**Kick-off memo: walking research robot**

University labs and robotics start-ups want to test walking and handling software on real hardware, but the machines on offer are too heavy and too dear for a small lab. We will build a child-height bipedal humanoid robot with 23 driven axes, at 4,000 a year. Works cost is to stay under 8,000 euros.

**Size and mass**
- At most 1.5 m tall and 450 mm wide, standing straight with its forearms held forward.
- At most 40 kg with battery, so that two people can lift it.

**What it does**
- Walks at 1.5 m/s on level floors, for about a third of its running time.
- Crouches until its hip joints are 400 mm above the floor, and stands up again.
- Carries 2 kg in each hand, and reaches 400 mm from shoulder to palm. Fingers need not grip: loads hang from the hand or lie in it.
- Runs for 2 hours at a mean draw of 200 W.

**Surroundings**
- Dry rooms at 5 to 35 °C.
- No cable outside the body, where it could snag.
- It must hang at rest from a test gantry by its upper body.

**Safety**
- Battery of 46.8 V nominal, and never above 60 V.
- Covers round the battery and the power electronics to UL 94 V-0.
- A remote stop cuts the motor power within 5 s, even if the computer has hung.

**Must fit**
- The lidar our software is written for: 65 x 65 x 60 mm, 265 g, four M3 holes 48 x 36 mm apart. It needs a view ahead and behind.
- The depth camera: 90 x 25 x 25 mm, 72 g, two M3 holes 45 mm apart. It watches the floor in front of the feet.

**Service**
- The battery is changed without tools.
- A joint drive is changed with hand tools and without soldering.

Processes and suppliers are open.

# The design

**1. Start from one loaded foot**

I design for 35 kg with battery. With 2 kg in each hand that is 39 kg, or 383 N.

- **Hip roll, on one leg:** the weight acts 116.5 mm from the axis. 383 x 0.1165 = 45 N m.
- **Knee, in a crouch on both legs:** with the 300 mm shin leaning 50°, the knee is 230 mm ahead of the ankle. 383 / 2 x 0.23 = 44 N m.
- **Ankle, weight toward the toes:** 383 x 0.12 = 46 N m.
- **Shoulder, arm straight out:** 2 kg at 472 mm gives 9.3 N m. The arm adds about 4.5 N m (2.3 kg at 200 mm, estimated), so 14 N m.

**2. Spend the 23 axes on walking**

Each leg gets six axes, the waist one and each arm five. Two more wrist axes per arm would make 27. The hands are solid rubber on a metal core, since they need not grip.

Hip to knee is 336 mm and the shin 300 mm, so the robot stands 1.32 m tall. Using the full 1.5 m, with 90 mm more in each, would raise the crouch torque by 30%.

**3. Two sizes of joint unit**

With large units everywhere, 23 x 1.2 kg = 27.6 kg. Nine large and fourteen small ones of about 0.5 kg come to 17.8 kg. The difference of 9.8 kg would take the robot past 40 kg. Large units drive waist, hips and knees; small ones drive arms and ankles.

| Unit | Motor peak x ratio | Rated / peak output |
|---|---|---|
| Hip, waist | 6.5 x 14.3 = 93 N m | 27 / 88 N m |
| Knee | 6.5 x 22.5 = 146 N m | 42 / 120 N m |
| Small | 1.8 x 16 = 29 N m | 11 / 25 N m |

A 100:1 strain-wave gear loses on speed: 4,360 rpm at the motor leaves 262°/s at the joint, while a quick step bends the knee about 60° in 0.15 s, or 400°/s. It would also use up too much of the cost aim, 23 times over. Two planetary stages share one ring gear. The knee's gearing differs from the hip's only in its first stage.

**4. One bearing takes the tilting load**

Each unit's output turns on one crossed roller bearing; only the shoulder fork has a ball bearing at its back as well. Of the large ones, the knee's is the hardest loaded on one leg: the weight passes about 80 mm from it, giving 30 N m. On the 58 mm roller circle that is 383 + 2 x 30 / 0.058 = 1.4 kN, against 7.2 kN static. A landing at three times body weight still leaves a factor of 1.7. The hip yaw unit sees 34 N m, but there the weight acts along the axis and counts for less.

**5. Links that close round their units**

Every link is a pair of A380 die-cast shells, except the foot, which has a single one, and the small steel cross at the ankle. Walls are mostly 3 mm in the legs and 2.5 mm in the arms. Milling 42 shells per robot from solid, 168,000 a year, would break the cost aim. A one-piece tube would need cores, and nobody could lay the harness in it. The price is 37 different casting dies.

Where a link hangs on a tang, its two seats each stand 0.04 mm closer than the tang's flats, so they squeeze before the rims meet. Dowels carry the torque, and screws clamp.

**6. Ankle drives in the calf**

One small unit on the ankle axis gives 25 N m; I need 46. So two units work together through 26 mm cranks and push rods: 50 N m for pitch and, working against each other, 32 N m for roll. At full torque each rod carries 25 / 0.026 = 960 N with its crank level. Where the pitch and roll ranges end together, the lower one would carry about 1.9 kN, so the controller holds every rod to 1.1 kN.

Mounted at the ankle, the pair would have five times the inertia about the knee (0.090 against 0.017 kg m²). They sit 95 and 160 mm below it, one above the other. The foot hangs on a steel cross with plain bushes.

**7. Elbows inside the width**

The arm's centreline is 146 mm from the middle. An elbow unit hung outside a 30 mm half-arm would reach 146 + 30 + 55 = 231 mm, or 462 mm overall. Set across the arm instead, it leaves the robot 368 mm wide.

**8. Leads through the joints**

A tube of 9 mm (large) or 6 mm (small) runs through each unit that passes a harness on. Each such unit has its own plugged lead, except the waist, which passes the harnesses of both legs. Only a grommet grips a lead inside the unit; it slides in a PTFE liner and, except at the elbow, is tied again beyond a service loop. The cores lie loose in a braid, so that they twist singly.

**9. Energy, braking and stopping**

Twenty-six 21700 cells, 13 in series, give 46.8 V x 9 Ah = 421 Wh, or 2.1 h at 200 W. They are 54.6 V when full. Braking joints push the rail up, so at 58 V a 2.2 ohm resistor takes 58² / 2.2 = 1.5 kW in short pulses.

Cutting power at once would let a standing robot sink and topple. The stop receiver first asks for a crouch, then opens the pack's stop loop after 3 s without the computer.

**10. A head built round two sensors**

The lidar hangs upside down behind an open face, with openings to the rear. The camera looks 48° down from the same folded bracket.

**Making**

- Links: die-cast, with seats and dowel holes machined.
- Unit housings, covers and bearing plates: turned 6061-T6. Hubs: turned 7075-T6.
- Covers: moulded PC-ABS; V0 grade for torso, battery case, pelvis, shin guards, and knee and elbow caps. Draft lets them leave the mould.
- Brackets, cranks, cross, rods and hand cores: cut from sheet or bar, with no dies to pay for.
- Soles: die-cut rubber. Hands: moulded round their cores.
- Bought: motors, gear sets, bearings, cells, computer, sensors, rod ends.

**Assembly and service**

1. Build each joint unit on the bench, with its lead threaded.
2. Build each limb from the top outward; plug in each unit before its link or cap closes.
3. Close the pelvis round the waist and hip pitch units.
4. Close the torso round the waist hub and shoulder units; add electronics and covers.
5. Slide in the battery; fit the head.
6. Hang the limbs on their tangs, plug in, close their first links, and zero the joints.

To change a drive, open its link, unplug it and unscrew it.

**Check against the brief**

Two changes that I call for below, at the gantry's eyes and in the stop receiver, aren't in the model that follows yet, and they hold up its release.

- **23 axes:** met.
- **Height, width:** met, 1.32 m and 368 mm with the forearms forward. Arms that hang straight down would meet the hips, so they must swing outward and need more width.
- **Mass:** not shown. 35 kg of 40 is the design figure; the pieces must be added up, and the robot weighed.
- **1.5 m/s:** to be tested. Hip roll averages 45 x √(1/6) = 18 N m over the stated duty, below its rated 27. Non-stop loaded walking needs 32, so long walks need rests. With the weight on its toes the ankle uses 46 of its 50 N m, which leaves little for pushing off; the torque that this takes must be worked out before release.
- **Crouch to 400 mm:** met in travel, with the knee at about 113° of 165°. At full lean 44 N m exceeds the rated 42, so it can't stay there, but the peak of 120 lets it stand up.
- **2 kg in each hand:** met with bent elbows, about 7 N m. At full reach 14 N m exceeds the rated 11: short lifts only.
- **Reach:** met, 472 mm.
- **2 hours:** not shown. 2.1 h at 200 W takes the full nominal charge; cold and ageing can eat the 5% in hand. The usable charge must be worked out, and bigger cells chosen if need be.
- **Dry rooms, 5 to 35 °C:** the body is vented and fan-cooled, not waterproof; temperatures to be tested.
- **No outside cables:** met.
- **Gantry:** met for hanging at rest, 192 N on each of two M5 eyes, about 100 N/mm² in their 3.6 mm wire (192 x 7.5 / π / 4.6), where mild steel yields at 235; missed for catching a fall, which they are not meant for. A robot that is learning to walk will fall into them, so eyes and lugs must be sized for that jerk; the load is to be worked out, and the frame may grow heavier.
- **Voltage:** 54.6 V full; the 58 V braking limit is to be tested. At 60 V the resistor takes 1.6 kW, for 0.1 s at a time; what the joints feed back must be worked out against that.
- **V-0 covers:** met by material. Plain PC-ABS would miss it not only at torso and battery, but also at the shin guards, over the legs' fuse boards, and at the pelvis covers and the knee and elbow caps, over drives whose boards lie behind open plug windows. All of these are moulded in V-0 grade, which may cost more.
- **Stop within 5 s:** 3 s by design; to be tested. Missed if the radio link is lost: the robot then crouches but stays powered while its computer runs, so the receiver's relay must open then too.
- **Sensors:** both fit their holes; the lidar's view past neck and shell, and the camera's past the chest, are to be tested.
- **Service:** met for the battery, which sprung catches hold. Drives have plugs, but the waist unit comes out with the leg harnesses threaded through it; that change is to be tested.
- **Cost:** not costed, so open until parts, dies and assembly are priced. Castings, two unit sizes and planetary gears serve it.

Still open before release:

- There are no brakes, so the robot sinks when power goes. With open windings it would drop, so each driver board shorts its motor's windings when its supply fails: a capacitor holds the three lower transistors on. The joints then give way slowly; how slowly, and whether the charge lasts until the robot is down, is to be tested. It can still topple, and the gantry can't catch it until its eyes are resized; for use off the gantry, the buyer must be asked.
- There are no end stops. Limbs can collide within their ranges, and turning joints too far by hand winds up the leads. Poses for the controller to bar must be worked out, and stops or a warning against turning by hand, which the controller can't bar with the power off.
- Lead twist is beyond what jacketed torsion cable is rated for; life is to be tested, and the ranges cut if it falls short.
- The ankle linkage's smallest gap is about 0.35 mm, also to be tested, once its tolerances are added up.
- At full torque in the corners of the ankle's range, the cranks would come close to their yield, and the lower ankle units' output bearings would see about 3.5 kN, above their static 3 kN. A failed ankle drops the robot, so the controller's limit of 1.1 kN on each rod holds these bearings to 3.5 x 1.1 / 1.9 = 2.0 kN, a factor of 1.5. The life of cranks and bearings is to be tested. The jolt of a landing, which the controller can't limit, must be worked out. The limit leaves a lower unit 25 x 1.1 / 1.9 = 14 N m in the corners. There the two rods act about 15 and 22 mm from the pitch axis, so the pair gives at most 1,100 x (0.015 + 0.022) = 41 N m, and less where their roll torques must balance. At the end of the pitch range alone, with the cranks 41.5° from level, the pair gives 2 x 1,100 x 0.026 x cos 41.5° = 43 N m. Both are too little for the 46 with the weight on the toes, so the controller also keeps a foot loaded like that away from the ends of the ankle's range.

design.py (build123d, millimetres) builds the pieces and their assembly, and ends with product, the parts list, where each made piece names the folder of its shop programs. Its other words: bodies: what moves as one, the first standing still; joins: how the copies of a body hold; joints: a tree, each at 0 in the pose drawn; loops: pins that close a linkage; couples: gears, screws, belts and cables; cables: drawn only; order: each copy with the way it comes from, and how far; show: about six seconds of the product at work; yearly: how many are made in a year; spec: the ratings, loads, sizes and flows of such a product; drives: what moves each axis; tools: tool points with their payload; balances: it walks, flies, swims or balances; tolerances: datums, sizes and fits that matter, by piece. Part 1 of 5:

FILE: design.py
"""Humanoid robot with 23 driven axes: die-cast half shells, closed round joint units of two sizes.

In every link X is forward, Y left and Z up. A half shell is drawn on its parting plane (u, v), and its die opens along w.
"""
import math
from collections import defaultdict
from dataclasses import dataclass
from functools import cache, cached_property
from typing import NamedTuple

from build123d import *


# ---------------------------------------------------------------- axes
HIP_DROP, HIP_Y, HIP_TILT = 103, 116.5, 10
HIP_OFFSET = (5.3, 30)  # the pitch axis, ahead of and above the roll axis
YAW_X, YAW_DROP, THIGH_SEAM = 25, 124, 150
KNEE, KNEE_Y = (-78, -177), 2
SHIN, ANKLE_DROP, FOOT_DROP = 300, 17.6, 35
SHOULDER, SHOULDER_TILT = (100, 292), 16
SHOULDER_ROLL = (38, -14)
ARM_Y, ARM_DROP = 6, 103
ELBOW = (16, -81)
WRIST, WRIST_Y = (104, -10), 2
FOREARM = 124
RANGES = {"waist yaw": (-155, 155), "hip pitch": (-154, 154), "hip roll": (-30, 170), "hip yaw": (-158, 158), "knee": (0, 165), "ankle pitch": (-50, 30), "ankle roll": (-15, 15),
          "shoulder pitch": (-177, 153), "shoulder roll": (-91, 129), "shoulder yaw": (-150, 150), "elbow": (-60, 120), "wrist roll": (-113, 113)}
POSE = {"waist yaw": -4,
        "left hip pitch": -7.5, "left hip roll": -2, "left hip yaw": 3, "left knee": 19, "left ankle pitch": -11.6, "left ankle roll": 2.8,
        "right hip pitch": -12, "right hip roll": 0, "right hip yaw": 0, "right knee": 19.1, "right ankle pitch": -7.1, "right ankle roll": 0,
        "left shoulder pitch": 20, "left shoulder roll": 11, "left shoulder yaw": 0, "left elbow": 46, "left wrist roll": 0,
        "right shoulder pitch": -19, "right shoulder roll": 17, "right shoulder yaw": -6, "right elbow": -2, "right wrist roll": 55}

# ---------------------------------------------------------------- where the front faces of the joint units lie
WAIST_FACE, HIP_PITCH_FACE, HIP_ROLL_FACE, KNEE_FACE = 8, 67.2, 33, 24.5
SHOULDER_PITCH_FACE, SHOULDER_ROLL_FACE, ELBOW_FACE, ANKLE_FACE = 2, 24, 20, 18
UPPER_DRIVE, LOWER_DRIVE = (10, -95), (-8, -160)  # the two ankle units in the calf

# ---------------------------------------------------------------- general sizes
LEG_WALL, ARM_WALL, FRAME_WALL, THICK_WALL, COVER_WALL = 3, 2.5, 3.5, 6, 2.2
DRAFT, BOSS_DRAFT, SHUT_OFF = 1.2, 2, 3  # of walls, of bosses, and of an opening's edges, along which the halves of the die shut
BLEND = 1.3  # in the inside corners of mouldings
GATE_RELIEF = ((11, 7), 0.7)  # size and depth: in a rim, for the vestige of its neighbour's gate
GAP = 0.7  # between links that turn on each other
RIM_GAP = 0.2  # under the rim of a cover that stands on its screw bosses
STOCK = 0.6  # cast on where a seat is milled
HEEL = 3  # the ledge that the end of a tang butts on
PILOT = 0.8  # depth of the recess that centres a unit or a hub
DRAW = 0.04  # each seat of a clamp stands so much closer than the tang's flat, so that it squeezes before the rims meet
FLANK_PLAY, CROWN_PLAY = 0.04, 0.15  # beside each flat of a housing, taken up by the flank screws; over the flats that only hold a dowel
DOWEL_FIT, DOWEL_PLAY, DOWEL_LEAD = 0.02, 0.1, 0.3  # a dowel's hole is reamed under size where it is pressed in; where it slides in, over size and with a chamfer
FAR_PLAY, DOWEL_OVER = 0.12, 0.012  # of the shoulders' dowels, which lie far from the waist's in the same halves; how far an m6 pin may be over size
PITCH = {2: 0.4, 2.5: 0.45, 3: 0.5, 4: 0.7, 5: 0.8, 6: 1, 16: 1, 30: 0.75, 50: 0.75}
CLEAR = {2: 2.4, 2.5: 2.9, 3: 3.4, 4: 4.5, 5: 5.5}
CAP_HEAD = {2: 3.8, 2.5: 4.5, 3: 5.5, 4: 7, 5: 8.5}  # ISO 4762
BUTTON_HEAD = {2.5: 4.7, 3: 5.7, 6: 10.5}  # ISO 7380
SUNK_HEAD = 2.24  # ISO 10642, in diameters
TAPPING_PILOT = 2.3


@dataclass(frozen=True)
class Unit:
    """A joint unit. Its front face lies on z = 0 and its hub points along +z. The inside is."""
    name: str
    d: float  # housing
    length: float
    cross: tuple  # crossed roller bearing: bore, outside, width
    ball: tuple  # rotor bearings: bore, outside, width
    hub_d: float
    hub_high: float
    bolt: float  # thread of the hub's and the housing's fixing screws
    bolt_r: float
    tang: float  # axis to each flat of a tang
    tang_pitch: float
    dowel: tuple  # in a flange hub: diameter, length
    front_bolt: float
    front_r: float
    front_count: int
    front_dowel_r: float
    flat: float  # axis to each flat of the housing
    flat_at: float
    flat_pitch: float
    side_dowel: tuple  # of a flank housing: diameter, length, how far it stands out
    ledge: tuple  # of a crown housing: axis to its dowel, half its thickness, length of the dowel
    gear_d: float
    gear_pitch_d: float
    gear_widths: tuple  # first and second stage
    second_ratio: float
    pin: float
    nut: tuple  # ring nut of the output bearing: outside, width
    stator: tuple  # outside, bore
    tube: float
    tube_wall: float
    wall: float  # of the link, where the unit's face bears on it
    ear_well: float  # recess for the hub's screws in the driven link
    cable: float
    rear_r: float  # of the three threads in the rear cover
    socket: tuple  # length and width of both bus sockets
    plug_back: float  # height of the plug's body, in which the cores are crimped
    rows: tuple  # y of the socket for the harness that comes, and for the one that goes on
    contacts: tuple  # of a socket: place and hole
    terminal: tuple  # the stator's pins: radius of their circle, diameter, window in the rear cover
    board_screws: tuple

    r = property(lambda s: s.d / 2)
    cross_back = property(lambda s: -LIP - s.cross[2])
    hub_back = property(lambda s: s.cross_back - s.nut[1])
    second_back = property(lambda s: s.hub_back - END_PLAY - s.gear_widths[1])
    first_front = property(lambda s: s.second_back - END_PLAY - CARRIER)
    plate_front = property(lambda s: s.first_front - s.gear_widths[0] - END_PLAY)
    boss_back = property(lambda s: s.plate_front - BEARING_SPAN)
    stack_front = property(lambda s: STACK + 10.4 - s.length)
    board_back = property(lambda s: COVER_FLOOR + PAD - s.length)
    magnet_back = property(lambda s: s.board_back + BOARD + 2)
    board_d = property(lambda s: s.stator[0] - 2)
    nose_d = property(lambda s: min(s.tube + 2.5, s.ball[0] - 0.7))  # under the first sun
    seat_d = property(lambda s: s.ball[0] + 4)  # of the rotor on its shaft
    pole_r = property(lambda s: s.stator[1] / 2 - AIR_GAP - ROTOR_RIM / 2)  # of the rotor's encoder ring
    lugs = property(lambda s: circle_of(s.cross[1] / 2 - LUG[0] / 2 - 0.2, 6))
    pin_r = property(lambda s: round(planet_sizes(s, s.second_ratio)[2], 1))
    pins = property(lambda s: circle_of(s.pin_r, 3, 60))
    phase_pins = property(lambda s: [(*polar(s.terminal[0], a), s.terminal[1]) for a in PHASES])
    sensor_pins = property(lambda s: [(*at, SENSOR_PIN) for at in pair((0, 0), WINDING_SENSOR, s.terminal[0], 2)])
    rear_bolts = property(lambda s: circle_of(s.rear_r, 3, 30))
    window = property(lambda s: (s.socket[0] + 4, s.rows[0] - s.rows[1] + s.socket[1] + 1))  # round both sockets and their latches
    dowel_at = property(lambda s: s.flat_at + 1)  # of a crown housing
    hub_bolts = property(lambda s: circle_of(s.bolt_r, 6, 30))
    front_bolts = property(lambda s: circle_of(s.front_r, s.front_count, 180 / s.front_count))


LIP, RETAINER, END_PLAY, CARRIER = 1.5, 2.5, 0.2, 2
NIP = 0.15  # between retainer and housing, so that the screws clamp the bearing's outer ring
RELIEF, NUT_SLOT = (1.2, 0.7), (3, 1)  # wide and deep: the run-out of the hub's thread, the slots for the ring nut's key
WAVE_SPRING, WAVE_STRIP, JOURNAL_FIT = (2.6, 1.6), (1.7, 0.25), 0.007  # free and fitted height; width and thickness; the middle of k6
RIM_FIT = 0.02  # the middle of g6, off the rim of the bearing plate
AIR_GAP, ROTOR_RIM, POLE_RING = 0.5, 4.2, 1.2
LUG, DOG = (6, 6), (3, 2.5)  # wide and deep: the ring gear's six lugs in the housing, the sun's four keys in the rotor shaft
PIN_DEPTH = 1.5  # of a planet's pin in the hub, in diameters
PLATE, LEDGE, BEARING_SPAN, STACK, WINDING = 1.5, 1, 15, 20, 1.3
COVER_FLOOR, PAD, BOARD, MAGNET, LEAD_IN, FUNNEL = 4.5, 0.3, 1.6, 3, 0.4, 2.5
FLAT_LONG, COVER_SCREW_AT, CRANK_HUB_HIGH = 12, 2.9, 0.5
COVER_SCREWS, RETAINER_SCREWS, FRONT_DOWEL, HUB_DOWELS = (0, 120, 240), (90, 270), 4, (120, 240)
WRIST_SKIRT, WRIST_FLANGE, WRIST_SCREWS, WRIST_SCREW_AT = 4, 1, (0, 45, 135, 180, 240, 300), 1  # the wrist's rear cover carries the forearm
PHASES, WINDING_SENSOR, SENSOR_PIN, PIN_PLAY, PIN_PROUD = (210, 270, 330), 150, 0.5, 0.3, 1
SOCKET_DEEP = 4.6
IN, OUT = 0, 1
LARGE = Unit("Large", d=80, length=64, cross=(50, 66, 8), ball=(12, 21, 5), hub_d=54, hub_high=9, bolt=4, bolt_r=20, tang=20, tang_pitch=15, dowel=(5, 12),
             front_bolt=3, front_r=36, front_count=8, front_dowel_r=36.5, flat=38.5, flat_at=20, flat_pitch=13, side_dowel=(6, 10, 3.5), ledge=(35, 10, 32),
             gear_d=62, gear_pitch_d=54, gear_widths=(4.5, 8), second_ratio=5, pin=6, nut=(57, 5), stator=(75, 55), tube=9, tube_wall=0.4, wall=3.5, ear_well=54, cable=5, rear_r=18,
             socket=(20, 7), plug_back=4.5, rows=(21, 13), contacts=((-6.5, 3), (-0.5, 3), (4.5, 0.8), (7, 0.8)), terminal=(32.5, 1.8, 7), board_screws=((29, 6), (-29, 6), (11, -19)))
SMALL = Unit("Small", d=54, length=55, cross=(30, 41, 5), ball=(10, 19, 5), hub_d=33, hub_high=8, bolt=3, bolt_r=11.5, tang=10, tang_pitch=11, dowel=(3, 10),
             front_bolt=2.5, front_r=23.3, front_count=4, front_dowel_r=23.7, flat=25.5, flat_at=18, flat_pitch=10, side_dowel=(6, 10, 3.8), ledge=(22.7, 8, 26),
             gear_d=38, gear_pitch_d=33, gear_widths=(3, 5), second_ratio=4.5, pin=4, nut=(35, 3.5), stator=(50, 35), tube=6, tube_wall=0.3, wall=2.5, ear_well=36, cable=4, rear_r=15.5,
             socket=(15, 5.6), plug_back=3.2, rows=(17, 10.5), contacts=((-5.2, 2), (-0.6, 2), (3.2, 0.8), (5.4, 0.8)), terminal=(21, 1.1, 5), board_screws=((18.5, 4.5), (-18.5, 4.5)))
WRIST_BACK = SMALL.length + WRIST_SKIRT + WRIST_FLANGE
TRUNK, FLAT_HARNESS = 6.5, 3  # the cores of both legs, bunched in the waist; those of one ankle unit, side by side in the calf
TIE_HEAD, TIE_STRAP = (7, 2.2), (2.5, 0.8)  # of a cable tie that is screwed down: diameter and height; width and thickness


class Tang(NamedTuple):
    """Two flats that the halves of a link clamp. Places along it count from the face of its unit.."""
    unit: Unit
    long: float
    bolts_at: tuple
    dowel: tuple  # two in each flat: diameter, length
    dowel_at: float
    dowel_pitch: float
    boss: float  # of the link, round each dowel
    rib: tuple  # of the link, with a heel behind the tang's end: length, width, pitch
    slant: tuple = ()  # one corner is cut back, to clear the hip roll unit: where it begins, degrees

    def bolts(self, face, degrees):
        return [at for along in self.bolts_at for at in pair(face, degrees, along, self.unit.tang_pitch)]


ARM_TANG = Tang(SMALL, long=8, bolts_at=(5,), dowel=(3, 10), dowel_at=5, dowel_pitch=20, boss=6, rib=(10.6, 6.4, 20))
HIP_TANG = Tang(LARGE, long=13, bolts_at=(6,), dowel=(5, 12), dowel_at=7.5, dowel_pitch=28, boss=11, rib=(16, 4, 15), slant=(12, 20))  # also at the waist
THIGH_TANG = Tang(LARGE, long=27, bolts_at=(7, 21), dowel=(6, 16), dowel_at=14, dowel_pitch=27, boss=12, rib=(31, 5, 15))
TANGS = {(SMALL, "tang"): ARM_TANG, (LARGE, "tang"): HIP_TANG, (LARGE, "long tang"): THIGH_TANG}

# ---------------------------------------------------------------- outer shapes
# A row is a half section: its station, the two ends of its chord in the parting plane, its height, and its corner radii
# (at each end of the chord, then their height if they are oval).
PELVIS_TUBE = [(-66.5, -147.3, -58.7, 44.3, 41), (66.5, -147.3, -58.7, 44.3, 41)]
PELVIS_BLOCK = [(-112, -50, 50, 47, 20), (-70, -60, 60, 50, 20), (-38, -57, 57, 50, 20)]
PELVIS_COLLAR = [(-50, -44.3, 44.3, 44.3, 35), (-3, -44.3, 44.3, 44.3, 35)]
PELVIS_COVER = [(-156, -35, 35, 20, 18), (-147, -44, 44, 40, 26), (-120, -58.5, 58.5, 59, 25), (-85, -67, 67, 68, 23), (-45, -68, 68, 69, 20), (-36, -66, 66, 66, 20), (-31, -61, 61, 60, 18)]
PELVIS_PAD = [(-98, -22, 22, 56, 6), (-48, -22, 22, 56, 6)]  # the inertial unit lies in it
PELVIS_MOUTH, PELVIS_SLOT = [(-39, -55.5, 55.5, 54, 15), (-25, -55.5, 55.5, 54, 15)], ((57, -54), (7, 2.5))  # in the cover: round the waist; at each front corner
PELVIS_FRONT_SCREWS, PELVIS_BACK_SCREWS, PELVIS_STUD = [(-46, -46.5), (46, -46.5)], [(-30, -62), (30, -62)], (45.7, 53)
PELVIS_ARCH = 93  # in the cover, round the hip pitch units
PELVIS_DRILL_PAD = (10, 50.5)  # under each screw of the front cover: diameter, height
PELVIS_POSTS, PELVIS_FAN, PELVIS_FAN_AT, INERTIAL_AT = [(-47.5, -56.3), (47.5, -56.3)], 25, (45, -69.5), -64

WAIST_COLLAR = [(WAIST_FACE + GAP, -37, 37, 37, 35), (27, -37, 37, 37, 35)]
WAIST_FLANGE = [(42, -41, 41, 41, 30), (46, -41, 41, 41, 30)]
WAIST_COLUMN = [(16, -32, 32, 32, 30), (38, -31.5, 31.5, 31.5, 29), (60, -34, 34, 31, 27), (86, -49, 49, 29, 18), (120, -66, 66, 22, 10)]
BAY_HALF, BAY_FRONT, BAY_BACK, BAY_SPAN = 84, 25, 67, (109, 276)
YOKE = [(264, -50, 50, 27.5, 12), (314, -24, 24, 27.5, 7)]
CHEST = [(52, -62, 62, 52, 26, 26, 26), (60, -70, 70, 60, 30, 30, 30), (95, -89, 89, 68, 42, 42, 36), (130, -102, 102, 74, 50, 50, 42), (180, -104, 104, 79, 54, 54, 46), (222, -105, 105, 84, 56, 56, 50),
         (262, -106, 106, 78, 60, 60, 48), (292, -101, 101, 70, 60, 60, 42), (312, -95, 95, 60, 56, 56, 36), (322, -91, 91, 52, 52, 52, 32), (325, -86, 86, 46, 50, 50, 30)]
CHEST_CREASE = 5  # the row at which the breast breaks over
BACK_HOOD = [(296, -44, 44, 69, 10), (311, -46, 46, 84, 10), (323, -46, 46, 87, 10)]  # the ledge behind the neck
BACK_DEPTHS = [(48, 20), (56, 22), (69, 20), (77, 18), (78, 17), (78, 17), (77, 19), (73, 28), (68, 34), (63, 36), (58, 36)]  # height and corner at each row of the chest
FLANK_SLOTS = [((83, 82), (24, 6), 28), ((72, 62), (20, 3), 38)]  # the air slots under the battery: place, size and length
CHEST_SCREWS = [(u, v) for u in (-70, 70) for v in (140, 228)]
BACK_SCREWS = [(-50, 116.5), (50, 116.5), (-20, 252), (20, 252)]
BATTERY_Y, BATTERY_Z, BATTERY_X = (-77, 103.5), (125, 245), (-62, 18)
NECK_POST, NECK_SPAN, NECK_LOW, NECK_HIGH = 25, (284, 380), (291, 304), (352, 372)
EYE, EYE_SEAT = (-20, 79), 325.5

HEAD = [(-70, 465, -70, 483, 11, 7, 9), (-65, 459, -65, 497, 26, 9, 26), (-53, 456, -53, 511, 40, 9, 42), (-35, 453, -33, 523, 50, 12, 54), (-19, 438, -14, 528.5, 54, 28, 58), (-10, 412, 2, 530, 55.5, 54, 58),
        (0, 392, 18, 528.5, 56, 73, 55), (22, 385, 36, 524, 56, 78, 50), (48, 383.5, 56, 517, 56, 78, 45), (84, 383.5, 84, 506, 55.5, 78, 38)]
REAR_WINDOW = [(-38, 404, -38, 461.5, 30, 26, 6), (14, 397, 14, 461.5, 40, 38, 6)]
FACE_RING, RING_BACK, RING_WIDE, LIGHT_BAR = (387.5, 505, 51.5, 75, 38), 50, 4, 464
FACE_FRONT, FACE_R, FACE_TILT = (70, 446), 100, 4
NECK = [(325.3, -57, 45, 64, 46), (337, -48, 38, 49, 40), (352, -40, 32, 38, 34), (372, -35, 30, 33, 30), (396, -31, 34, 33, 30)]
LIDAR_X, LIDAR_TOP, CAMERA, CAMERA_TILT = -6, 495, (45, 472), 48  # the lenses look out under the light bar

HIP_NECK_END = HIP_PITCH_FACE + GAP - HIP_Y
HIP_NECK = [(HIP_NECK_END, -3, 63, 29.5, 26), (-30, -18, 60, 30, 22), (-5, -25, 49, 30, 16), (14, -20, 37, 30, 12)]
HIP_NECK_BACK = (35, 45, 46.5, 46.5)
LARGE_BARREL, SMALL_BARREL, HIP_BACK = 44.4, 30.6, 50
HIP_ROLL_FRONT = [(-THIGH_SEAM, -43.8, 43.8, 44.5, 30), (-110, -44, 44, 45, 29), (-57, -43.8, 43.8, 40, 22), (-28, -43.4, 43.4, 36, 15)]
HIP_ROLL_BACK = [(-THIGH_SEAM, -43.8, 43.8, 43.8, 32), (-110, -44, 44, 44, 33), (-82, -43.9, 43.9, 43.8, 33), (-57, -43.8, 43.8, 24, 20)]
HIP_EAR = (43, 36, 13)  # radius, height, edge
THIGH_PARTING = -13
THIGH_TOP = YAW_DROP - THIGH_SEAM
THIGH = [(-43.6, THIGH_TOP - GAP, 44.5, THIGH_TOP - GAP), (-42.5, -55, 39, -64), (-43, -84, 24, -106), (-49, -110, 3, -146), (-61, -132, -16, -175), (-80, -150, -36, -197), (-95, -170, -57, -211)]
THIGH_OUTER = [(43.8, 32, 30), (42.5, 30, 29), (39, 25, 26), (33, 20, 21), (27.4, 14, 15), (26.6, 10, 12), (26.4, 9, 10)]
THIGH_INNER = [(43.8, 32, 30), (42.5, 30, 28), (40, 25, 25), (36.5, 20, 21), (34, 14, 18), (33.4, 10, 15), (33.2, 9, 12)]
CALF = [(-302, -9, 6), (-286, -16, 5.5), (-262, -23, 5.5), (-234, -29, 7), (-212, -35, 17.2), (-192, -40, 19), (-165, -43.5, 21.2), (-130, -43.5, 24.1), (-95, -40, 27), (-68, -34, 29.2), (-45, -31, 31)]
CALF_OUTER = [(20.4, 5, 4), (20.6, 8, 4), (22.5, 12, 4), (27, 15, 4), (36, 18, 3), (41.5, 18, 3), (43.4, 15, 3), (43.4, 20, 3), (43.4, 26, 3), (43.6, 22, 3), (44, 15, 4)]
CALF_INNER = [(20.4, 5, 4), (20.6, 8, 4), (22.5, 12, 4), (28, 15, 4), (37.5, 19, 3), (41.4, 24, 3), (42.6, 27, 3), (43, 28, 3), (43.4, 27, 3), (43, 22, 3), (42, 16, 3)]
CALF_OUTER_TOP, CALF_INNER_TOP = (-22, -36, 36, 44.8, 12, 9), (-12, -29, 30, 40, 12, 3)
SHIN_SEAM, SHIN_SEAM_TILT = 35, 4.7  # the plane between calf and shin guard
SHIN_GUARD = [(-254, -25, 25, 16, 12), (-236, -28, 28, 19, 14), (-217, -32.5, 32.5, 22, 16), (-192, -37, 37, 25, 20), (-165, -40, 40, 27, 22), (-130, -41.5, 41.5, 28, 23), (-95, -42, 42, 28, 23),
              (-50, -40.5, 40.5, 24, 22), (-26, -34, 34, 21, 19), (-8, -24, 24, 19, 14)]
GUARD_HEM, GUARD_TONGUE = -215, 22
GUARD_POSTS, SHIN_POSTS = [(14, -58), (-2.5, -203)], [(-27, -112), (-10, -268)]
SHIN_DOWELS = [(-30, -130), (-12, -246)]
UPPER_SADDLE_RIBS, LOWER_SADDLE_RIBS = ((0, 14), (0, 12)), ((-6, 19), (-3, 11))  # above and below: offset and length
KNEE_RIBS, KNEE_RIB = [(-10, -70), (10, -70)], (5.6, 96)  # from the knee's hub down into the calf
ANKLE_BULKHEAD, ANKLE_WEB = ((-5, -283.5), (30, 4)), (10, 4)  # closes the calf above its fork: middle and size; ties the lowest post to the back
ROD_RELIEFS = [(2, (17, 33)), (4, (19, 35))]  # in the fuse board's lower and upper post, for the push rod: depth behind the board, heights
THIGH_POSTS, THIGH_TIE = [(-4, -112), (-34, -118)], ((-16, -130), 12)  # the post of the cable tie: place and height
FUSE_BOARD, FUSE_BOARD_AT, FUSE_BOARD_HOLES = (28, 66), (-163.5, -1), (16, 58)  # it lies parallel to the shin guard: level, depth behind the seam
KNEE_EAR, ANKLE_EAR = (39.5, 45, 10), (12, 21.5, 4)
KNEE_INNER, ELBOW_INNER = 35, 28
SOLE, SOLE_HOLE, FOOT_PLATE = 4, 7, 4
FOOT_OUTLINE = [(-66, 7), (-62, 18), (-52, 28), (-35, 33), (0, 34), (45, 36), (85, 38.5), (112, 36), (130, 27), (139, 16), (142, 7)]
FOOT_HEIGHTS = [(16, 5, 10), (29, 12, 20), (39, 19, 28), (43, 22, 32), (44, 24, 35), (42, 27, 36), (31, 29, 27), (23, 27, 19), (17, 20, 14), (12, 12, 9), (8, 5, 5)]
FOOT_SPINE = [[(10.8, -13.2, 13.2, 39, 4), (35.5, -13.2, 13.2, 39, 4)], [(17, -12.8, 12.8, 52.5, 3), (34.2, -12.8, 12.8, 52.5, 3)], [(24, -11, 11, 34, 4), (112, -11, 11, 10, 4)],
              [(-26, -11, 11, 39, 6), (-10.8, -11, 11, 39, 6)], [(-20, -9.5, 9.5, 18.5, 3), (20, -9.5, 9.5, 18.5, 3)], [(-60, -9, 9, 9, 3), (-18, -9, 9, 24, 3)]]  # from heel to toes
FOOT_MOUTH, FOOT_MOUTH_RIM = (82, 53), 31  # in the cover, round the ankle
FOOT_SCREWS = [(-45, -18), (-45, 18), (88, -22), (88, 22)]
CROSS, ANKLE_PIN, BUSH = (22, 20), 8, (8, 10, 5.5, 15, 1)  # bush: bore, outside, length, flange, its thickness
CRANK, CRANK_THICK, TOWER, BALL_WIDE, ROD_END, ROD = 26, 5, 11.5, 11, 27, 6
BALL_PIN, SLEEVE, FOOT_BOLT = 6, (10, 24), (45, 5, 9.5)  # steel sleeve in the foot: outside, length; shoulder screw: shoulder, thread, its length
LEVER_DIP, PIN_BORE = 11.5, 7.98  # cranks and foot lever lie level in the middle of the ankle's range

SHOULDER_NECK = [(SHOULDER_PITCH_FACE + GAP, -26, 26, 25, 23), (18, -31, 23, 25.4, 19), (34, -36, 18, 25.6, 13), (46, -34, 13, 25.6, 10)]
SHOULDER_NECK_BACK, SHOULDER_BACK = (28, 37.5, 38.5, 38.5), 39.5
SHOULDER_LINK = [(-92, -24.4, 36.4), (-64, -24.4, 36.4), (-46, -24.6, 36.2), (-22, -26.5, 31.5)]
SHOULDER_LINK_FRONT, SHOULDER_EAR = [(30.4, 21), (33, 21), (37, 19), (41, 11)], (28, 41, 8)
SHOULDER_LINK_BACK, SHOULDER_BACK_EAR = [(30.4, 21), (37, 20), (44, 14), (47, 9)], (26, 47, 7)
FORK_POST, FORK_BEARING_AT, JOURNAL = (28, -39), SHOULDER_BACK + 0.5, LARGE.ball[0] - 0.02  # the tie bolt; a bearing 6801 in the back ear, and the journal that slides into it
BARREL_HOLES = (3, -15, {1: 10, -1: 16})  # in the outer side of the shoulder: diameter, angle, height in the front and the back half
FORK_WINDOW = ((-24, -56), (16, 30), 13)  # the yaw unit shows through the inner flank
SHOULDER_FORK = [(-40, -51), (-24, -46), (0, -39), (12, -37), (23, -31.5), (42, -16), (42, 40), (-40, 40)]
UPPER_ARM = [(7, -30.4, 30.4), (-14, -30, 31), (-34, -27, 31), (-52, -22, 30), (-70, -16.5, 28), (-90, -11, 24)]
UPPER_ARM_OUTER = [(30.4, 22), (30, 21), (27, 18), (21.8, 14), (21.4, 11), (21.2, 9)]
UPPER_ARM_INNER = [(30.4, 22), (30, 21), (28, 18), (27, 15), (26.8, 12), (26.6, 9)]
# Where the wall behind an ear is thicker: middle and size
HIP_ROOT, KNEE_ROOT, FORK_ROOT, ELBOW_ROOT = ((0, -32), (120, 66)), ((0, -36), (120, 52)), ((6, -32), (90, 60)), ((24, -5), (44, 90))
CALF_ROOT, ANKLE_ROOT, CALF_WALL = ((-25, -78), (68, 44)), ((-10, -256), (80, 88)), 5  # the same below the room for the thigh and above the ankle, and the wall there
UPPER_ARM_POST, UPPER_ARM_TIE = (-9, -44), ((-6, -37), 3)
BUMPER, BUMPER_R, BUMPER_AT, BUMPER_TILT = (26, 34, 2), 4, (19, -31), 30
HIP_BUMPER, HIP_BUMPER_AT = (22, 24, 6), (-96, 44.4)  # on the back of the upper thigh
ELBOW_BODY = [(32.5, -39, 20, 29.5, 22), (48, -40.3, 20.3, 30.3, 25), (62, -40.3, 20.3, 30.3, 28)]
ELBOW_PLATE, ELBOW_EAR = [(62, -40.3, 20.3, 30.3, 28), (48, -40.3, 20.3, 32, 24), (33, -39, 20.3, 34.5, 17), (19, -34, 24, 35, 10)], (28, 35, 7)
FOREARM_ROWS = [(GAP, -27.4, 27.4, 27.4, 26), (25, -27.4, 27.4, 27, 25), (75, -24, 24, 22.5, 21), (FOREARM, -20.5, 20.5, 18.5, 17.5)]
HAND_CORE, HAND_BOLTS = (20, 8, -32, 84), (-24, -10)  # wide, thick, from, to
PALM = [(0.3, 0, 0, 22, 20), (22, 0, 0, 19.5, 16), (48, 1, 0, 30, 15.5), (76, 0, 0, 39.5, 14), (96, 0, -1, 40, 12.5), (108, 0, -4.5, 35, 7)]  # middle of a section, half width, half thickness
KNUCKLE, CURL_R = 86, 52
FINGERS = [(26.6, 70, 8.3), (8.8, 78, 8.5), (-9, 74, 8.3), (-26, 60, 7.7)]  # place across the hand, curl, radius
THUMB = [((42, 12, 0, 12), (70, 47, 0, 11.5)), ((70, 47, 0, 10.8), (102, 52, -20, 8.5))]


# ================================================================ features
def tan(degrees):
    return math.tan(math.radians(degrees))


def polar(r, degrees, at=(0, 0)):
    return at[0] + r * math.cos(math.radians(degrees)), at[1] + r * math.sin(math.radians(degrees))


def circle_of(r, count, first=0, at=(0, 0)):
    return [polar(r, first + 360 * k / count, at) for k in range(count)]


def pair(at, degrees, along, pitch):
    """Two points, pitch apart, across the line that leaves at in that direction."""
    return [polar(pitch / 2, degrees + turn, polar(along, degrees, at)) for turn in (90, -90)]


def planet_sizes(unit, ratio):
    """Pitch diameters of sun and planet, and the radius that the planets run on."""
    sun = unit.gear_pitch_d / (ratio - 1)
    return sun, (unit.gear_pitch_d - sun) / 2, (unit.gear_pitch_d + sun) / 4


def spun(outline, plane=Plane.XY):
    """The outline (r, z), turned about the plane's z."""
    return Solid.revolve(Face(Wire.make_polygon([(r, 0, z) for r, z in outline])), 360, Axis.Z).moved(plane.location)


def turn_outline(outline, mode=Mode.ADD):
    """Sketches the outline (r, z) and revolves it into the part that is being built."""
    revolve(Face(Wire.make_polygon([(r, 0, z) for r, z in outline])), Axis.Z, mode=mode)


class Drilling(NamedTuple):
    """A drilled hole; depth is that of the full diameter. It may be tapped, countersunk or reamed, and have a flat bottom."""
    at: tuple
    along: tuple
    d: float
    depth: float
    tap: float = 0
    thread: float = 0
    sink: float = 0
    ream: bool = False
    flat: bool = False

    def solid(self):
        r = self.d / 2
        mouth = [(self.sink / 2, -0.3), (self.sink / 2, 0), (r, self.sink / 2 - r)] if self.sink else [(self.tap / 2, -0.3), (self.tap / 2, self.thread), (r, self.thread)] if self.tap else [(r, -0.3)]
        return spun([(0, -0.3), *mouth, (r, self.depth), (0, self.depth + (0 if self.flat else 0.6 * r))], Plane(self.at, z_dir=self.along))


UP, DOWN = (0, 0, 1), (0, 0, -1)


def tapped(at, along, size, thread):
    return Drilling(at, along, size - PITCH[size], thread + 2 * PITCH[size], size, thread)


def clearance(at, along, size, depth, sunk=False):
    return Drilling(at, along, CLEAR[size], depth, sink=round(SUNK_HEAD * size, 2) * sunk)


def dowel_hole(at, along, size, depth, pressed=False, play=DOWEL_PLAY):
    d = round(size + (-DOWEL_FIT if pressed else play), 2)
    return Drilling(at, along, d, depth, sink=0 if pressed else round(d + 2 * DOWEL_LEAD, 2), ream=True, flat=True)


def drill(holes):
    add([hole.solid() for hole in holes], mode=Mode.SUBTRACT)


class Seat(NamedTuple):
    """A milled face at height w, round (size is a diameter) or oblong; the cutter comes from below, or from above if way is 1.
    A round one may have a fit (H7 is bored), and may leave a journal standing in its middle."""
    at: tuple
    size: object
    w: float
    angle: float = 0
    cutter: float = 10
    way: int = -1
    fit: str = ""
    journal: float = 0

    def solid(self):
        plane = Plane((*self.at, self.w), (*polar(1, self.angle), 0), UP)
        rim = oblong(*self.size, self.cutter / 2 + 0.5, plane) if isinstance(self.size, tuple) else Wire.make_circle(self.size / 2, plane)
        return Solid.extrude(Face(rim, [Wire.make_circle(self.journal / 2, plane)] if self.journal else []), (0, 0, 90 * self.way))


class Undercut(NamedTuple):
    """A face that a T-slot cutter mills across a rib, between two heights. It looks in the direction of the angle, and lies so deep behind the point."""
    at: tuple
    angle: float
    deep: float
    span: tuple
    long: float = 14
    cutter: float = 25

    def solid(self):
        plane = Plane((*self.at, self.span[0]), (*polar(1, self.angle), 0), UP)
        return Solid.extrude(Face(Wire.make_rect(2 * self.deep, self.long, plane)), (0, 0, self.span[1] - self.span[0]))


def oblong(length, width, r, plane):
    rim = Wire.make_rect(length, width)
    face = Face(rim)
    return face.fillet_2d(r, face.vertices()).outer_wire().moved(plane.location)


def taper(at, size, w0, w1, angle=0, draft=BOSS_DRAFT, r=None):
    """A drafted post, round or oblong, that has its size at w0 and grows toward w1."""
    grow = abs(w1 - w0) * tan(draft)
    if not isinstance(size, tuple):
        return Solid.make_cone(size / 2, size / 2 + grow, abs(w1 - w0), Plane((*at, w0), (*polar(1, 37), 0), (0, 0, w1 - w0)))
    r = r or min(0.45 * min(size), 4)
    return Solid.make_loft([oblong(size[0] + 2 * g, size[1] + 2 * g, r + g, Plane((*at, w), (*polar(1, angle), 0), UP)) for w, g in ((w0, 0), (w1, grow))], ruled=True)


def tapered_outline(corners, w0, w1, draft=BOSS_DRAFT, grow=0):
    """The same from a polygon that runs anticlockwise."""
    def rim(w, g):
        points = [Vector(*c, w) for c in corners]
        out = [(b - a).normalized().cross(Vector(UP)) for a, b in zip(points, points[1:] + points[:1])]
        return Wire.make_polygon([p + (out[k - 1] + out[k]) * (g / (1 + out[k - 1].dot(out[k]))) for k, p in enumerate(points)])
    return Solid.make_loft([rim(w0, grow), rim(w1, grow + abs(w1 - w0) * tan(draft))], ruled=True)


def fanned(rows):
    """Rows that give both ends of the chord: u0, v0, u1, v1, height, corners."""
    def filled(u0, v0, u1, v1, h, r0, r1=None, high=None):
        return u0, v0, u1, v1, h, r0, r1 or r0, high or r0, high or r1 or r0
    return [filled(*row) for row in rows]


def along_v(rows):
    return fanned([(u0, v, u1, v, *rest) for v, u0, u1, *rest in rows])


def along_u(rows):
    return fanned([(u, v0, u, v1, *rest) for u, v0, v1, *rest in rows])


def joined(*tables):
    return [sum(parts, ()) for parts in zip(*tables)]


def round_end(radius, high, edge, way=1):
    """Rows that close a link as a round ear about station 0."""
    rows, flat = [], radius - edge
    for degrees in (0, 20, 38, 54, 67, 77):
        half, station = polar(radius, degrees)
        drop = edge - math.sqrt(edge ** 2 - max(station - flat, 0) ** 2)
        corner = min(half - math.sqrt(max(flat ** 2 - station ** 2, 0)), 0.66 * half)
        rows.append((way * station, -half, half, high - drop, corner, corner, edge - drop))
    return rows


def even(rows):
    """Rows at even steps, on curves that pass through the given ones and never overshoot them."""
    if len(rows) == 2:
        return rows
    steps = [max(math.dist(a[:2], b[:2]), math.dist(a[2:4], b[2:4]), abs(a[4] - b[4])) for a, b in zip(rows, rows[1:])]
    rates = [[(v - u) / h for u, v in zip(a, b)] for a, b, h in zip(rows, rows[1:], steps)]
    slopes = [rates[0], *([2 * p * q / (p + q) if p * q > 0 else 0 for p, q in zip(a, b)] for a, b in zip(rates, rates[1:])), rates[-1]]
    out, count = [], min(2 * len(rows) + 2, 26)
    for i in range(count):
        s, k = i * sum(steps) / (count - 1), 0
        while k < len(steps) - 1 and s > steps[k]:
            s, k = s - steps[k], k + 1
        t, h = s / steps[k], steps[k]
        out.append([(1 + 2 * t) * (1 - t) ** 2 * a + t * (1 - t) ** 2 * h * p + t * t * (3 - 2 * t) * b + t * t * (t - 1) * h * q for a, b, p, q in zip(rows[k], rows[k + 1], slopes[k], slopes[k + 1])])
    return out


def section(a, b, high, corners, lean=Vector(), below=1.0, full=0.56, draft=DRAFT):
    """Half section over the chord a to b: drafted flanks, two rounded corners and a flat crown. It reaches below the parting plane."""
    span, across, slope = (b - a).length, (b - a).normalized(), tan(draft)
    def soft(value, most):
        return max(value, 0.8) / (1 + (max(value, 0.8) / most) ** 24) ** (1 / 24)
    share = soft(corners[0] + corners[1], 0.97 * span - 2 * high * slope) / (max(corners[0], 0.8) + max(corners[1], 0.8))
    sides = []
    for end, way, wide, tall in ((a, across, corners[0], corners[2]), (b, -across, corners[1], corners[3])):
        foot, start, peak = (end + way * (w * slope) + (Vector(UP) + lean) * w for w in (-below, high - soft(tall, 0.96 * high), high))
        crown = peak + way * (max(wide, 0.8) * share)
        sides.append((foot, start, start + (peak - start) * full, crown + (peak - crown) * full, crown))
    p, q = sides
    return Wire([Edge.make_line(p[0], p[1]), Edge.make_bezier(*p[1:]), Edge.make_line(p[4], q[4]), Edge.make_bezier(*q[:0:-1]), Edge.make_line(q[1], q[0]), Edge.make_line(q[0], p[0])])


def lofted(rows, wall=0.0, below=1.0, full=0.56, crease=0, draft=DRAFT):
    """A smooth half body through the rows, with drafted ends and perhaps a crease at one row; with wall, the room inside it."""
    first = even(rows[:crease + 1])[:-1] if crease else []
    rows, wires = first + even(rows[crease:]), []
    ends = [(Vector(*row[:2]), Vector(*row[2:4])) for row in rows]
    for k, (row, (a, b)) in enumerate(zip(rows, ends)):
        i, j, inward = max(k - 1, 0), min(k + 1, len(rows) - 1), 1 - 2 * k / (len(rows) - 1)
        across, da, db = (b - a).normalized(), ends[j][0] - ends[i][0], ends[j][1] - ends[i][1]
        ahead = across.cross(Vector(UP))
        ahead *= math.copysign(1, ahead.dot(da + db))
        slopes = -da.dot(across) / da.dot(ahead), db.dot(across) / db.dot(ahead), 2 * (rows[j][4] - rows[i][4]) / ahead.dot(da + db)
        in_a, in_b, in_w = (wall * (math.hypot(1, m) - m * inward) for m in slopes)
        shift = ahead * (wall * inward)
        wires.append(section(a + shift + across * in_a, b + shift - across * in_b, row[4] - in_w, [r - wall for r in row[5:]], ahead * (inward * tan(draft)), below, full, draft))
    if crease:
        return Solid.make_loft(wires[:len(first) + 1]).fuse(Solid.make_loft(wires[len(first):]), glue=True)
    return Solid.make_loft(wires, ruled=len(wires) == 2)


def drum(at, radius, high, edge, below):
    """A drafted barrel with a rounded edge."""
    face = Face(Wire.make_polygon([(0, 0, -below), (radius + below * tan(DRAFT), 0, -below), (radius - high * tan(DRAFT), 0, high), (0, 0, high)]))
    face = face.fillet_2d(edge, [v for v in face.vertices() if v.X > 0 and v.Z > 0])
    return Solid.revolve(face, 360, Axis.Z).moved(Location((*at, 0), (0, 0, 97)))


def blended(solid, concave=False):
    """Rounds what would be sharp inside corners of a shell: the convex edges of its room, or the concave edges of its skin."""
    sides = defaultdict(list)
    for face in solid.faces():
        for edge in face.edges():
            sides[edge].append(face)
    def corner(at, faces):
        a, b = (face.normal_at(at) for face in faces)
        return at.Z > 0.5 and a.get_angle(b) > 30 and solid.is_inside(at + (a - b).normalized() * 0.2) == concave
    return solid.fillet(BLEND, [edge for edge, faces in sides.items() if len(faces) == 2 and corner(edge @ 0.5, faces)])

class Half:
    """The features of a die-cast or moulded half shell, in the order in which they are built."""
    TOP = 95  # above every shell

    def __init__(self, wall, blends=()):
        self.wall, self.blends = wall, blends  # inside corners are rounded in the "bodies" one by one, in the whole "room", or on the "skin"
        self.bodies = []  # each gives the skin, or with a wall the room in it
        self.studs, self.rooms, self.bosses, self.notches, self.wells, self.lugs = [], [], [], [], [], []
        self.openings, self.windows = [], []  # through a side wall: those with leaning edges, and straight ones that a slide forms
        self.seats, self.undercuts, self.holes, self.cheeks, self.limit = [], [], [], [], None

    def loft(self, rows, full=0.56, facet=None, crease=0):
        def body(wall, below):
            solid = lofted(rows, wall, below, full, crease)
            return solid.cut(tapered_outline(facet, -12, self.TOP, DRAFT, wall - 12 * tan(DRAFT))) if facet else solid
        self.bodies.append(body)

    def barrel(self, at, radius, high, edge):
        self.bodies.append(lambda wall, below: drum(at, radius - wall, high - wall, max(edge - wall, 0.8), below))

    def stud(self, at, size, w0, w1):
        """Stands on the outside, from w0 up to w1."""
        self.studs.append(taper(at, size, w1, w0))

    def boss(self, at, size, w, angle=0, draft=1.5):
        """A boss or rib that hangs from the inside down to w."""
        self.bosses.append(taper(at, size, w or -0.5, self.TOP, angle, draft))

    def thicken(self, rows, at, size, wall=THICK_WALL):
        """Within the oblong, the wall of the loft through these rows is thicker."""
        self.bosses.append(taper(at, size, -0.7, self.TOP, draft=3).cut(lofted(rows, wall, 5)))

    def well(self, at, size, w, angle=0, draft=BOSS_DRAFT):
        """A recess or window, sunk from the outside down to w."""
        self.wells.append(taper(at, size, w, self.TOP + 1, angle, draft))

    def notch(self, at, size, w, angle=0, draft=BOSS_DRAFT):
        """A hollow from the parting plane up to w."""
        self.notches.append(taper(at, size, w, -9, angle, draft))

    def opening(self, at, size, w, angle=0):
        """The same through a side wall."""
        self.openings.append(taper(at, size, w, -9, angle, SHUT_OFF))

    def window(self, at, size, w):
        """The same with edges that lean no more than the walls."""
        self.windows.append(taper(at, size, w, -9, draft=DRAFT))

    def arch(self, at, degrees, start, end, d):
        """A half round opening along a line in the parting plane."""
        self.openings.append(Solid.make_cylinder(d / 2, end - start, Plane((*polar(start, degrees, at), 0), DOWN, (*polar(1, degrees), 0))))

    def screw_post(self, at, size, seat, end=0):
        """A post with a sunk seat for a screw's head."""
        self.boss(at, 2 * size + 0.6, end)
        self.boss(at, CAP_HEAD[size] + 4.6, max(seat - 2.5, end + 0.5))
        self.well(at, CAP_HEAD[size] + 0.8, seat)
        self.holes.append(clearance((*at, end), UP, size, seat - end + 0.5))

    def nut_post(self, at, size, thread, end=0):
        self.boss(at, 2 * size + 0.6, end)
        self.holes.append(tapped((*at, end), UP, size, thread))

    def dowel_post(self, at, size, depth, pressed):
        self.boss(at, size + 4, 0)
        self.holes.append(dowel_hole((*at, 0), UP, size, depth, pressed))

    def plastic_post(self, at, end, deep):
        """A boss with a cored pilot for a tapping screw."""
        self.boss(at, 5.6, end, draft=0.6)
        self.notches.append(taper(at, TAPPING_PILOT - 0.15, end + deep, end - 1, draft=0.5))

    def plastic_seat(self, at, end, floor=2.2):
        """A cored well whose floor a screw draws down on what lies at the height end."""
        self.boss(at, 10, end, draft=1)
        self.well(at, 6.4, end + floor, draft=1)
        self.well(at, CLEAR[3], end - 1, draft=1)

    def tang_clamp(self, tang, face, degrees, seat=None, thread=10.5, axis=0, open_end=True, cored=0):
        """Bears on one flat of a tang, takes its two dowels, and butts on its end with two heels. The half with a seat takes the heads of the bolts, the other their threads."""
        unit, (d, length), (*rib, rib_pitch) = tang.unit, tang.dowel, tang.rib
        flat, wide, cast, long = axis + unit.tang - DRAW, round(2 * math.sqrt(unit.hub_d ** 2 / 4 - unit.tang ** 2)), tang.long - STOCK + 2, tang.long + 6
        for at, pin in zip(pair(face, degrees, rib[0] / 2 + 2 * GAP, rib_pitch), pair(face, degrees, tang.dowel_at, tang.dowel_pitch)):
            self.bosses.append(taper(at, tuple(rib), flat - HEEL, self.TOP, degrees, 1, 1.5))
            self.boss(pin, tang.boss, flat - STOCK + 0.2, draft=1)
            self.holes.append(dowel_hole((*pin, flat), UP, d, length / 2 + 0.2))
            if cored:
                self.notches.append(taper(pin, d - 1.7, flat + cored, flat - 1, draft=1.5))
        self.opening(polar(cast / 2 - 2, degrees, face), (cast, unit.hub_d + 2), flat - STOCK, degrees) if axis else self.openings.append(
            Solid.make_cylinder(unit.hub_d / 2 + 0.6, cast, Plane((*polar(-2, degrees, face), 0), DOWN, (*polar(1, degrees), 0))).split(Plane.XY.offset(flat - STOCK - 0.1), Keep.BOTTOM))
        self.seats.append(Seat(polar(tang.long - long / 2, degrees, face), (long, wide + 7), flat, degrees, 6))
        head, run = CAP_HEAD[unit.bolt] + 0.8, 8 * open_end
        if seat and run:
            self.boss(polar(tang.bolts_at[0] - run / 2, degrees, face), (head + 4 + run, head + 4 + unit.tang_pitch), max(seat - 2.5, flat + 0.5), degrees)
        for at in tang.bolts(face, degrees):
            self.boss(at, 2 * unit.bolt + 0.4, flat - STOCK + 0.1)
            if seat and not run:
                self.boss(at, head + unit.bolt - 0.8, seat - 2.5)
            if seat:
                self.well(polar(-run / 2, degrees, at), (head + run, head) if run else head, seat, degrees)
            self.holes.append(clearance((*at, flat), UP, unit.bolt, seat - flat + 0.5) if seat else tapped((*at, flat), UP, unit.bolt, thread))

    def face_mount(self, unit, at, w, degrees=0):
        """A wall that a unit's front face is screwed to; its two dowels lie in that direction."""
        self.boss(at, unit.d + 3, w - PILOT)
        self.well(at, unit.hub_d + 3, w - 3)
        self.seats.append(Seat(at, unit.d + 0.1, w, cutter=12, fit="H9"))
        self.holes += [clearance((*bolt, w + unit.wall), DOWN, unit.front_bolt, unit.wall + 0.5, True)
                       for bolt in circle_of(unit.front_r, unit.front_count, degrees + 180 / unit.front_count, at)]
        self.holes += [dowel_hole((*pin, w), UP, FRONT_DOWEL, unit.wall + 1) for pin in circle_of(unit.front_dowel_r, 2, degrees, at)]

    def ear(self, unit, w, degrees):
        """The seat on a flange hub at the origin; the harness leaves in that direction."""
        self.boss((0, 0), unit.ear_well + 4, w - PILOT)
        self.well((0, 0), unit.ear_well, w + unit.bolt + STOCK)
        self.seats += [Seat((0, 0), unit.hub_d + 0.1, w, cutter=12, fit="H9"), Seat((0, 0), unit.ear_well + 0.3, w + unit.bolt, cutter=12, way=1)]
        self.holes += [clearance((*at, w), UP, unit.bolt, unit.bolt + 0.5) for at in circle_of(unit.bolt_r, 6, degrees + 30)]
        self.holes += [dowel_hole((*polar(unit.bolt_r, degrees + a), w), UP, unit.dowel[0], unit.bolt + 1.5) for a in HUB_DOWELS]

    def flank_mount(self, unit, face, degrees, flank):
        """Grips two flats of a housing that lies in the parting plane, with a screw through each flank. A dowel in the crown keeps it from tilting about the screws."""
        middle, deep = polar(-unit.flat_at, degrees, face), unit.flat_pitch / 2 + unit.bolt + 2
        for turn in (90, -90):
            self.boss(polar(unit.flat + 4, degrees + turn, middle), (FLAT_LONG - 2.5, 8.6), 0, degrees, 1)
            self.holes.append(clearance((*polar(flank, degrees + turn, middle), unit.flat_pitch / 2), (*polar(-1, degrees + turn), 0), unit.bolt, flank - unit.flat + 0.5, True))
            self.cheeks.append((*polar(unit.flat + FLANK_PLAY, degrees + turn, middle), 1.5))
        bore = Solid.make_cylinder(unit.r + 0.3, 2 * FLAT_LONG, Plane((*polar(-FLAT_LONG, degrees, middle), 0), DOWN, (*polar(1, degrees), 0)))
        self.notches.append(bore & taper(middle, (FLAT_LONG + 4, 2 * (unit.flat - STOCK) - 0.8), 0.8 * unit.r, -9, degrees, 1, 1))
        self.seats.append(Seat(middle, (FLAT_LONG + 7, 2 * (unit.flat + FLANK_PLAY)), deep, degrees, 6))
        d, _, proud = unit.side_dowel
        self.boss(middle, (FLAT_LONG - 1.5, d + 7), unit.flat - STOCK, degrees)
        self.seats.append(Seat(middle, (FLAT_LONG + 2, d + 8), unit.flat + CROWN_PLAY, degrees, 8))
        self.holes.append(dowel_hole((*middle, unit.flat + CROWN_PLAY), UP, d, proud + 0.25))

    def saddles(self, unit, at, face, ribs):
        """Two ribbed saddles, above and below, that take the side load at the front of a unit, and its torque by two dowels."""
        for k, (aside, long) in zip((1, -1), ribs):
            self.boss((at[0] - 3, at[1] + k * (unit.r + 1.4)), (17, 5.2), face - 8, draft=1)
            self.boss((at[0] + aside, at[1] + k * (unit.r + 0.5 + long / 2)), (THICK_WALL, long), face - 7.5, draft=1)
            self.boss((at[0], at[1] + k * unit.front_dowel_r), FRONT_DOWEL + 3.2, face - STOCK + 0.2, draft=1)
            self.holes.append(dowel_hole((at[0], at[1] + k * unit.front_dowel_r, face + 0.3), UP, FRONT_DOWEL, 5))
        self.seats.append(Seat(at, unit.d + 0.1, face + 0.3, cutter=12, fit="H9"))

    def crown_mount(self, unit, face, degrees, crown, play=DOWEL_PLAY):
        """Bears on one flat of a housing that lies in the parting plane, with two screws through the crown. Two dowels, one at each side, keep it from tilting about them."""
        middle, size = polar(-unit.flat_at, degrees, face), (FLAT_LONG - 2, unit.flat_pitch + 3 * unit.bolt)
        self.studs.append(taper(middle, (size[0] + 2, size[1] + 1), crown, unit.r, degrees))
        self.boss(middle, size, unit.flat - STOCK, degrees)
        self.seats.append(Seat(middle, (size[0] + 4, size[1] + 1), unit.flat, degrees, 8))
        self.holes += [clearance((*at, crown), DOWN, unit.bolt, crown - unit.flat + 0.5, True) for at in pair(face, degrees, -unit.flat_at, unit.flat_pitch)]
        aside, ledge, length = unit.ledge
        for at, pin in zip(pair(face, degrees, -unit.dowel_at, 2 * aside + 6 - unit.dowel[0]), pair(face, degrees, -unit.dowel_at, 2 * aside)):
            self.bosses.append(taper(at, (8.6, 8.4), ledge + 0.4, self.TOP, degrees, 1, 3))
            self.holes.append(dowel_hole((*pin, ledge + 0.4), UP, unit.dowel[0], length / 2 - ledge + 0.6, play=play))

    @cached_property
    def skin(self):
        with BuildPart() as skin:
            for solid in [body(0, 1 + 0.3 * k) for k, body in enumerate(self.bodies)] + self.studs:
                add(solid)
            if self.limit:
                add(self.limit, mode=Mode.INTERSECT)
        return blended(skin.part, concave=True) if "skin" in self.blends else skin.part

    @cached_property
    def room(self):
        with BuildPart() as room:
            for solid in [body(self.wall, 4 + 0.3 * k) for k, body in enumerate(self.bodies)] + self.rooms:
                add(blended(solid) if "bodies" in self.blends else solid)
            if self.bosses:
                add(self.bosses, mode=Mode.SUBTRACT)
        return blended(room.part) if "room" in self.blends else room.part

    @cached_property
    def casting(self):
        """The shell as it leaves the die."""
        skin, room = self.skin, self.room
        with BuildPart() as casting:
            add(skin)
            Box(1400, 1400, 30, align=(Align.CENTER, Align.CENTER, Align.MAX), mode=Mode.SUBTRACT)
            for hollow in (room, self.notches + self.openings + self.windows, self.wells):
                if hollow:
                    add(hollow, mode=Mode.SUBTRACT)
            if self.lugs:
                add(self.lugs)
        return casting.part

    @cached_property
    def finished(self):
        """The shell with its seats milled and its holes drilled."""
        casting = self.casting
        with BuildPart() as shell:
            add(casting)
            if self.seats:
                add([cut.solid() for cut in self.seats + self.undercuts], mode=Mode.SUBTRACT)
            if self.holes:
                drill(self.holes)
        return shell.part


# ================================================================ pelvis and torso
FRONT = OUTER = LEFT = 1
BACK = INNER = RIGHT = -1
# Heights of the screw seats above the parting planes
TANG_SEATS = {"waist": 31, "hip": 27, "thigh": 31, "arm": 21}
PELVIS_CROWN, SHOULDER_CROWN, NECK_SEAT, THIGH_SEAT, CUFF_SEAT = 44.8, 32.5, 19, 13, 14
GUARD_SEAT, SHIN_SEAT, ARM_SEAT, CALF_SEAT, SLEEVE_SEAT, FORK_SEAT = 27, 13, 18, 41.2, 17, 20
SLEEVE_POSTS, PELVIS_SEAT, BATTERY_BUTTON = [(-22, -73), (22, -73)], 36, (200, 24)
BATTERY_GRIP, CHARGE_LIGHTS = (156, 22, 30), [(176, 9 + 5 * k) for k in range(4)]  # the finger pocket: level, height, width
CATCH_PITCH, TONGUE, BARB = 40, 24, 2.3  # the battery's two catches
BATTERY_POSTS = [(u, v) for u in (BATTERY_Y[0] + 14, BATTERY_Y[1] - 14) for v in (BATTERY_Z[0] + 10.5, BATTERY_Z[1] - 10.5)]
ROLL_SHOULDER_FACE = polar(SHOULDER_PITCH_FACE, SHOULDER_TILT, SHOULDER)
STANDOFF = BAY_FRONT + 5
POWER_BOARD, POWER_AT, COMPUTER, COMPUTER_AT = (128, 50), 142, (100, 64), 204
SOUND_PORT = [(-12.5, 299.5), (0, 282.5), (12.5, 299.5)]
SPEAKER_AT, SPEAKER_PITCH, SPEAKER_FACE, SPEAKER_CONE, SPEAKER_SEAL = 291, 32, 54.5, 35, 2  # right behind the port
MIC_AT, MIC_FACE, MIC_BOARD, MIC_PORTS, MIC_SCREWS, MIC_PORT = 140, 64.5, (72, 10), (-30, -10, 10, 30), (-20, 20), 1.5
GASKET = (2, 1.4)  # of foam, free and fitted
ANTENNA_AT, ANTENNA_FACE, ANTENNA, ANTENNA_SCREWS = 92, 56.5, (76, 12), (-28, 28)
TRUNK_TIE = (7.5, 105)
# Behind the torso's middle, on the battery bay: the brake resistor and its cut-out on the roof, the stop receiver on the right wall
BAY_ROOF = Plane((-49, 0, BAY_SPAN[1] - 49 * tan(DRAFT)), (-1, 0, -tan(DRAFT)), (-tan(DRAFT), 0, 1))
BAY_WALL = Plane((-38, 38 * tan(DRAFT) - BAY_HALF, 215), UP, (-tan(DRAFT), -1, 0))
RESISTOR_LUGS, CUT_OUT_AT, RECEIVER_LUGS = [(-10.7, -19.85), (10.7, 19.85)], (-13.6, -6), [(-24, 0), (24, 0)]
BRACKET_HALF, BRACKET_SCREWS = 37, [(-18, 481), (6, 481)]
# Where each half is gated, on a rim that is covered: under the neck's collar, in its base, inside the battery bay, and under the pelvis
CHEST_GATES = {side: (side * 44, CHEST[-1][0]) for side in (FRONT, BACK)}
HEAD_GATES = {LEFT: (-40, NECK[0][0]), RIGHT: (36, NECK[0][0])}
BATTERY_GATES = {FRONT: (13, BATTERY_Z[1]), BACK: (13, BATTERY_Z[0])}
PELVIS_GATE = (12, PELVIS_COVER[0][0])


def corners_of(size, at=0, margin=4):
    return [(a * (size[0] / 2 - margin), at + b * (size[1] / 2 - margin)) for a in (-1, 1) for b in (-1, 1)]


def fan_holes(size, at=0):
    return corners_of((size, size), at, size / 10)


@cache
def pelvis_frame(side):
    half = Half(FRAME_WALL)
    half.loft(along_u(PELVIS_TUBE))
    half.loft(along_v(PELVIS_BLOCK))
    half.loft(along_v(PELVIS_COLLAR))
    for degrees in (0, 180):
        half.arch((0, -HIP_DROP), degrees, 58, 80, LARGE.d + 0.5)
    half.arch((0, 0), 90, -7.7, 5, LARGE.d + 0.9)
    half.flank_mount(LARGE, (0, WAIST_FACE), 90, PELVIS_COLLAR[0][2])
    for k in (LEFT, RIGHT):
        half.crown_mount(LARGE, (k * HIP_PITCH_FACE, -HIP_DROP), 90 - 90 * k, PELVIS_CROWN)
        upper = (k * (HIP_PITCH_FACE - LARGE.flat_at), LARGE.flat_pitch / 2 - HIP_DROP)
        half.boss(upper, 16, LARGE.r + 1.2)
        half.well(upper, 10.6, PELVIS_CROWN)
        half.well((k * (HIP_PITCH_FACE - LARGE.dowel_at), LARGE.ledge[0] + 0.5 - HIP_DROP), 3.4, 28, draft=1.5)  # cores the upper dowel's boss
        half.boss((k * (LARGE.flat + 4.5), -6.5), (7, 4), 0.4, draft=1)  # ties the waist unit's bosses to the collar's rim
    for u, v in PELVIS_POSTS:
        half.nut_post((u, v), 4, 11) if side == FRONT else half.screw_post((u, v), 4, PELVIS_SEAT)
        if side == FRONT:  # cores the post behind its thread
            half.well((u, v), 3.6, 22, draft=1.5)
        half.boss((u, v - 5), (4.5, 7), LARGE.ledge[1] + 1, draft=1)  # ribs tie the post to the dowel's boss and to the wall
        half.boss((u + math.copysign(6, u), v), (9, 3), 1.5, draft=1)
    if side == BACK:  # the fan blows between the rear covers of the three units
        half.boss((0, PELVIS_FAN_AT[1]), (PELVIS_FAN + 2, PELVIS_FAN + 2), PELVIS_FAN_AT[0])
        half.well((0, PELVIS_FAN_AT[1]), PELVIS_FAN - 3.5, PELVIS_FAN_AT[0] - 2)
        half.holes += [tapped((*at, PELVIS_FAN_AT[0]), UP, 2.5, 6.5) for at in fan_holes(PELVIS_FAN, PELVIS_FAN_AT[1])[1::2]]
    else:
        half.loft(along_v(PELVIS_PAD))
        half.well((0, -HIP_DROP - 14), (12, 26), 20)
    low, top = PELVIS_STUD
    for at in PELVIS_FRONT_SCREWS:
        if side == FRONT:
            half.stud(at, PELVIS_DRILL_PAD[0], low - 4, PELVIS_DRILL_PAD[1])
            half.boss(at, 7, low - 5)
            half.holes.append(clearance((*at, PELVIS_DRILL_PAD[1]), DOWN, 3, 10.5))
        else:
            half.well(at, 7, low - 8)  # for the driver
    for at in PELVIS_BACK_SCREWS * (side == BACK):
        half.stud(at, 7, low + 2, top)
        half.holes.append(tapped((*at, top), DOWN, 3, 7.5))
    return half
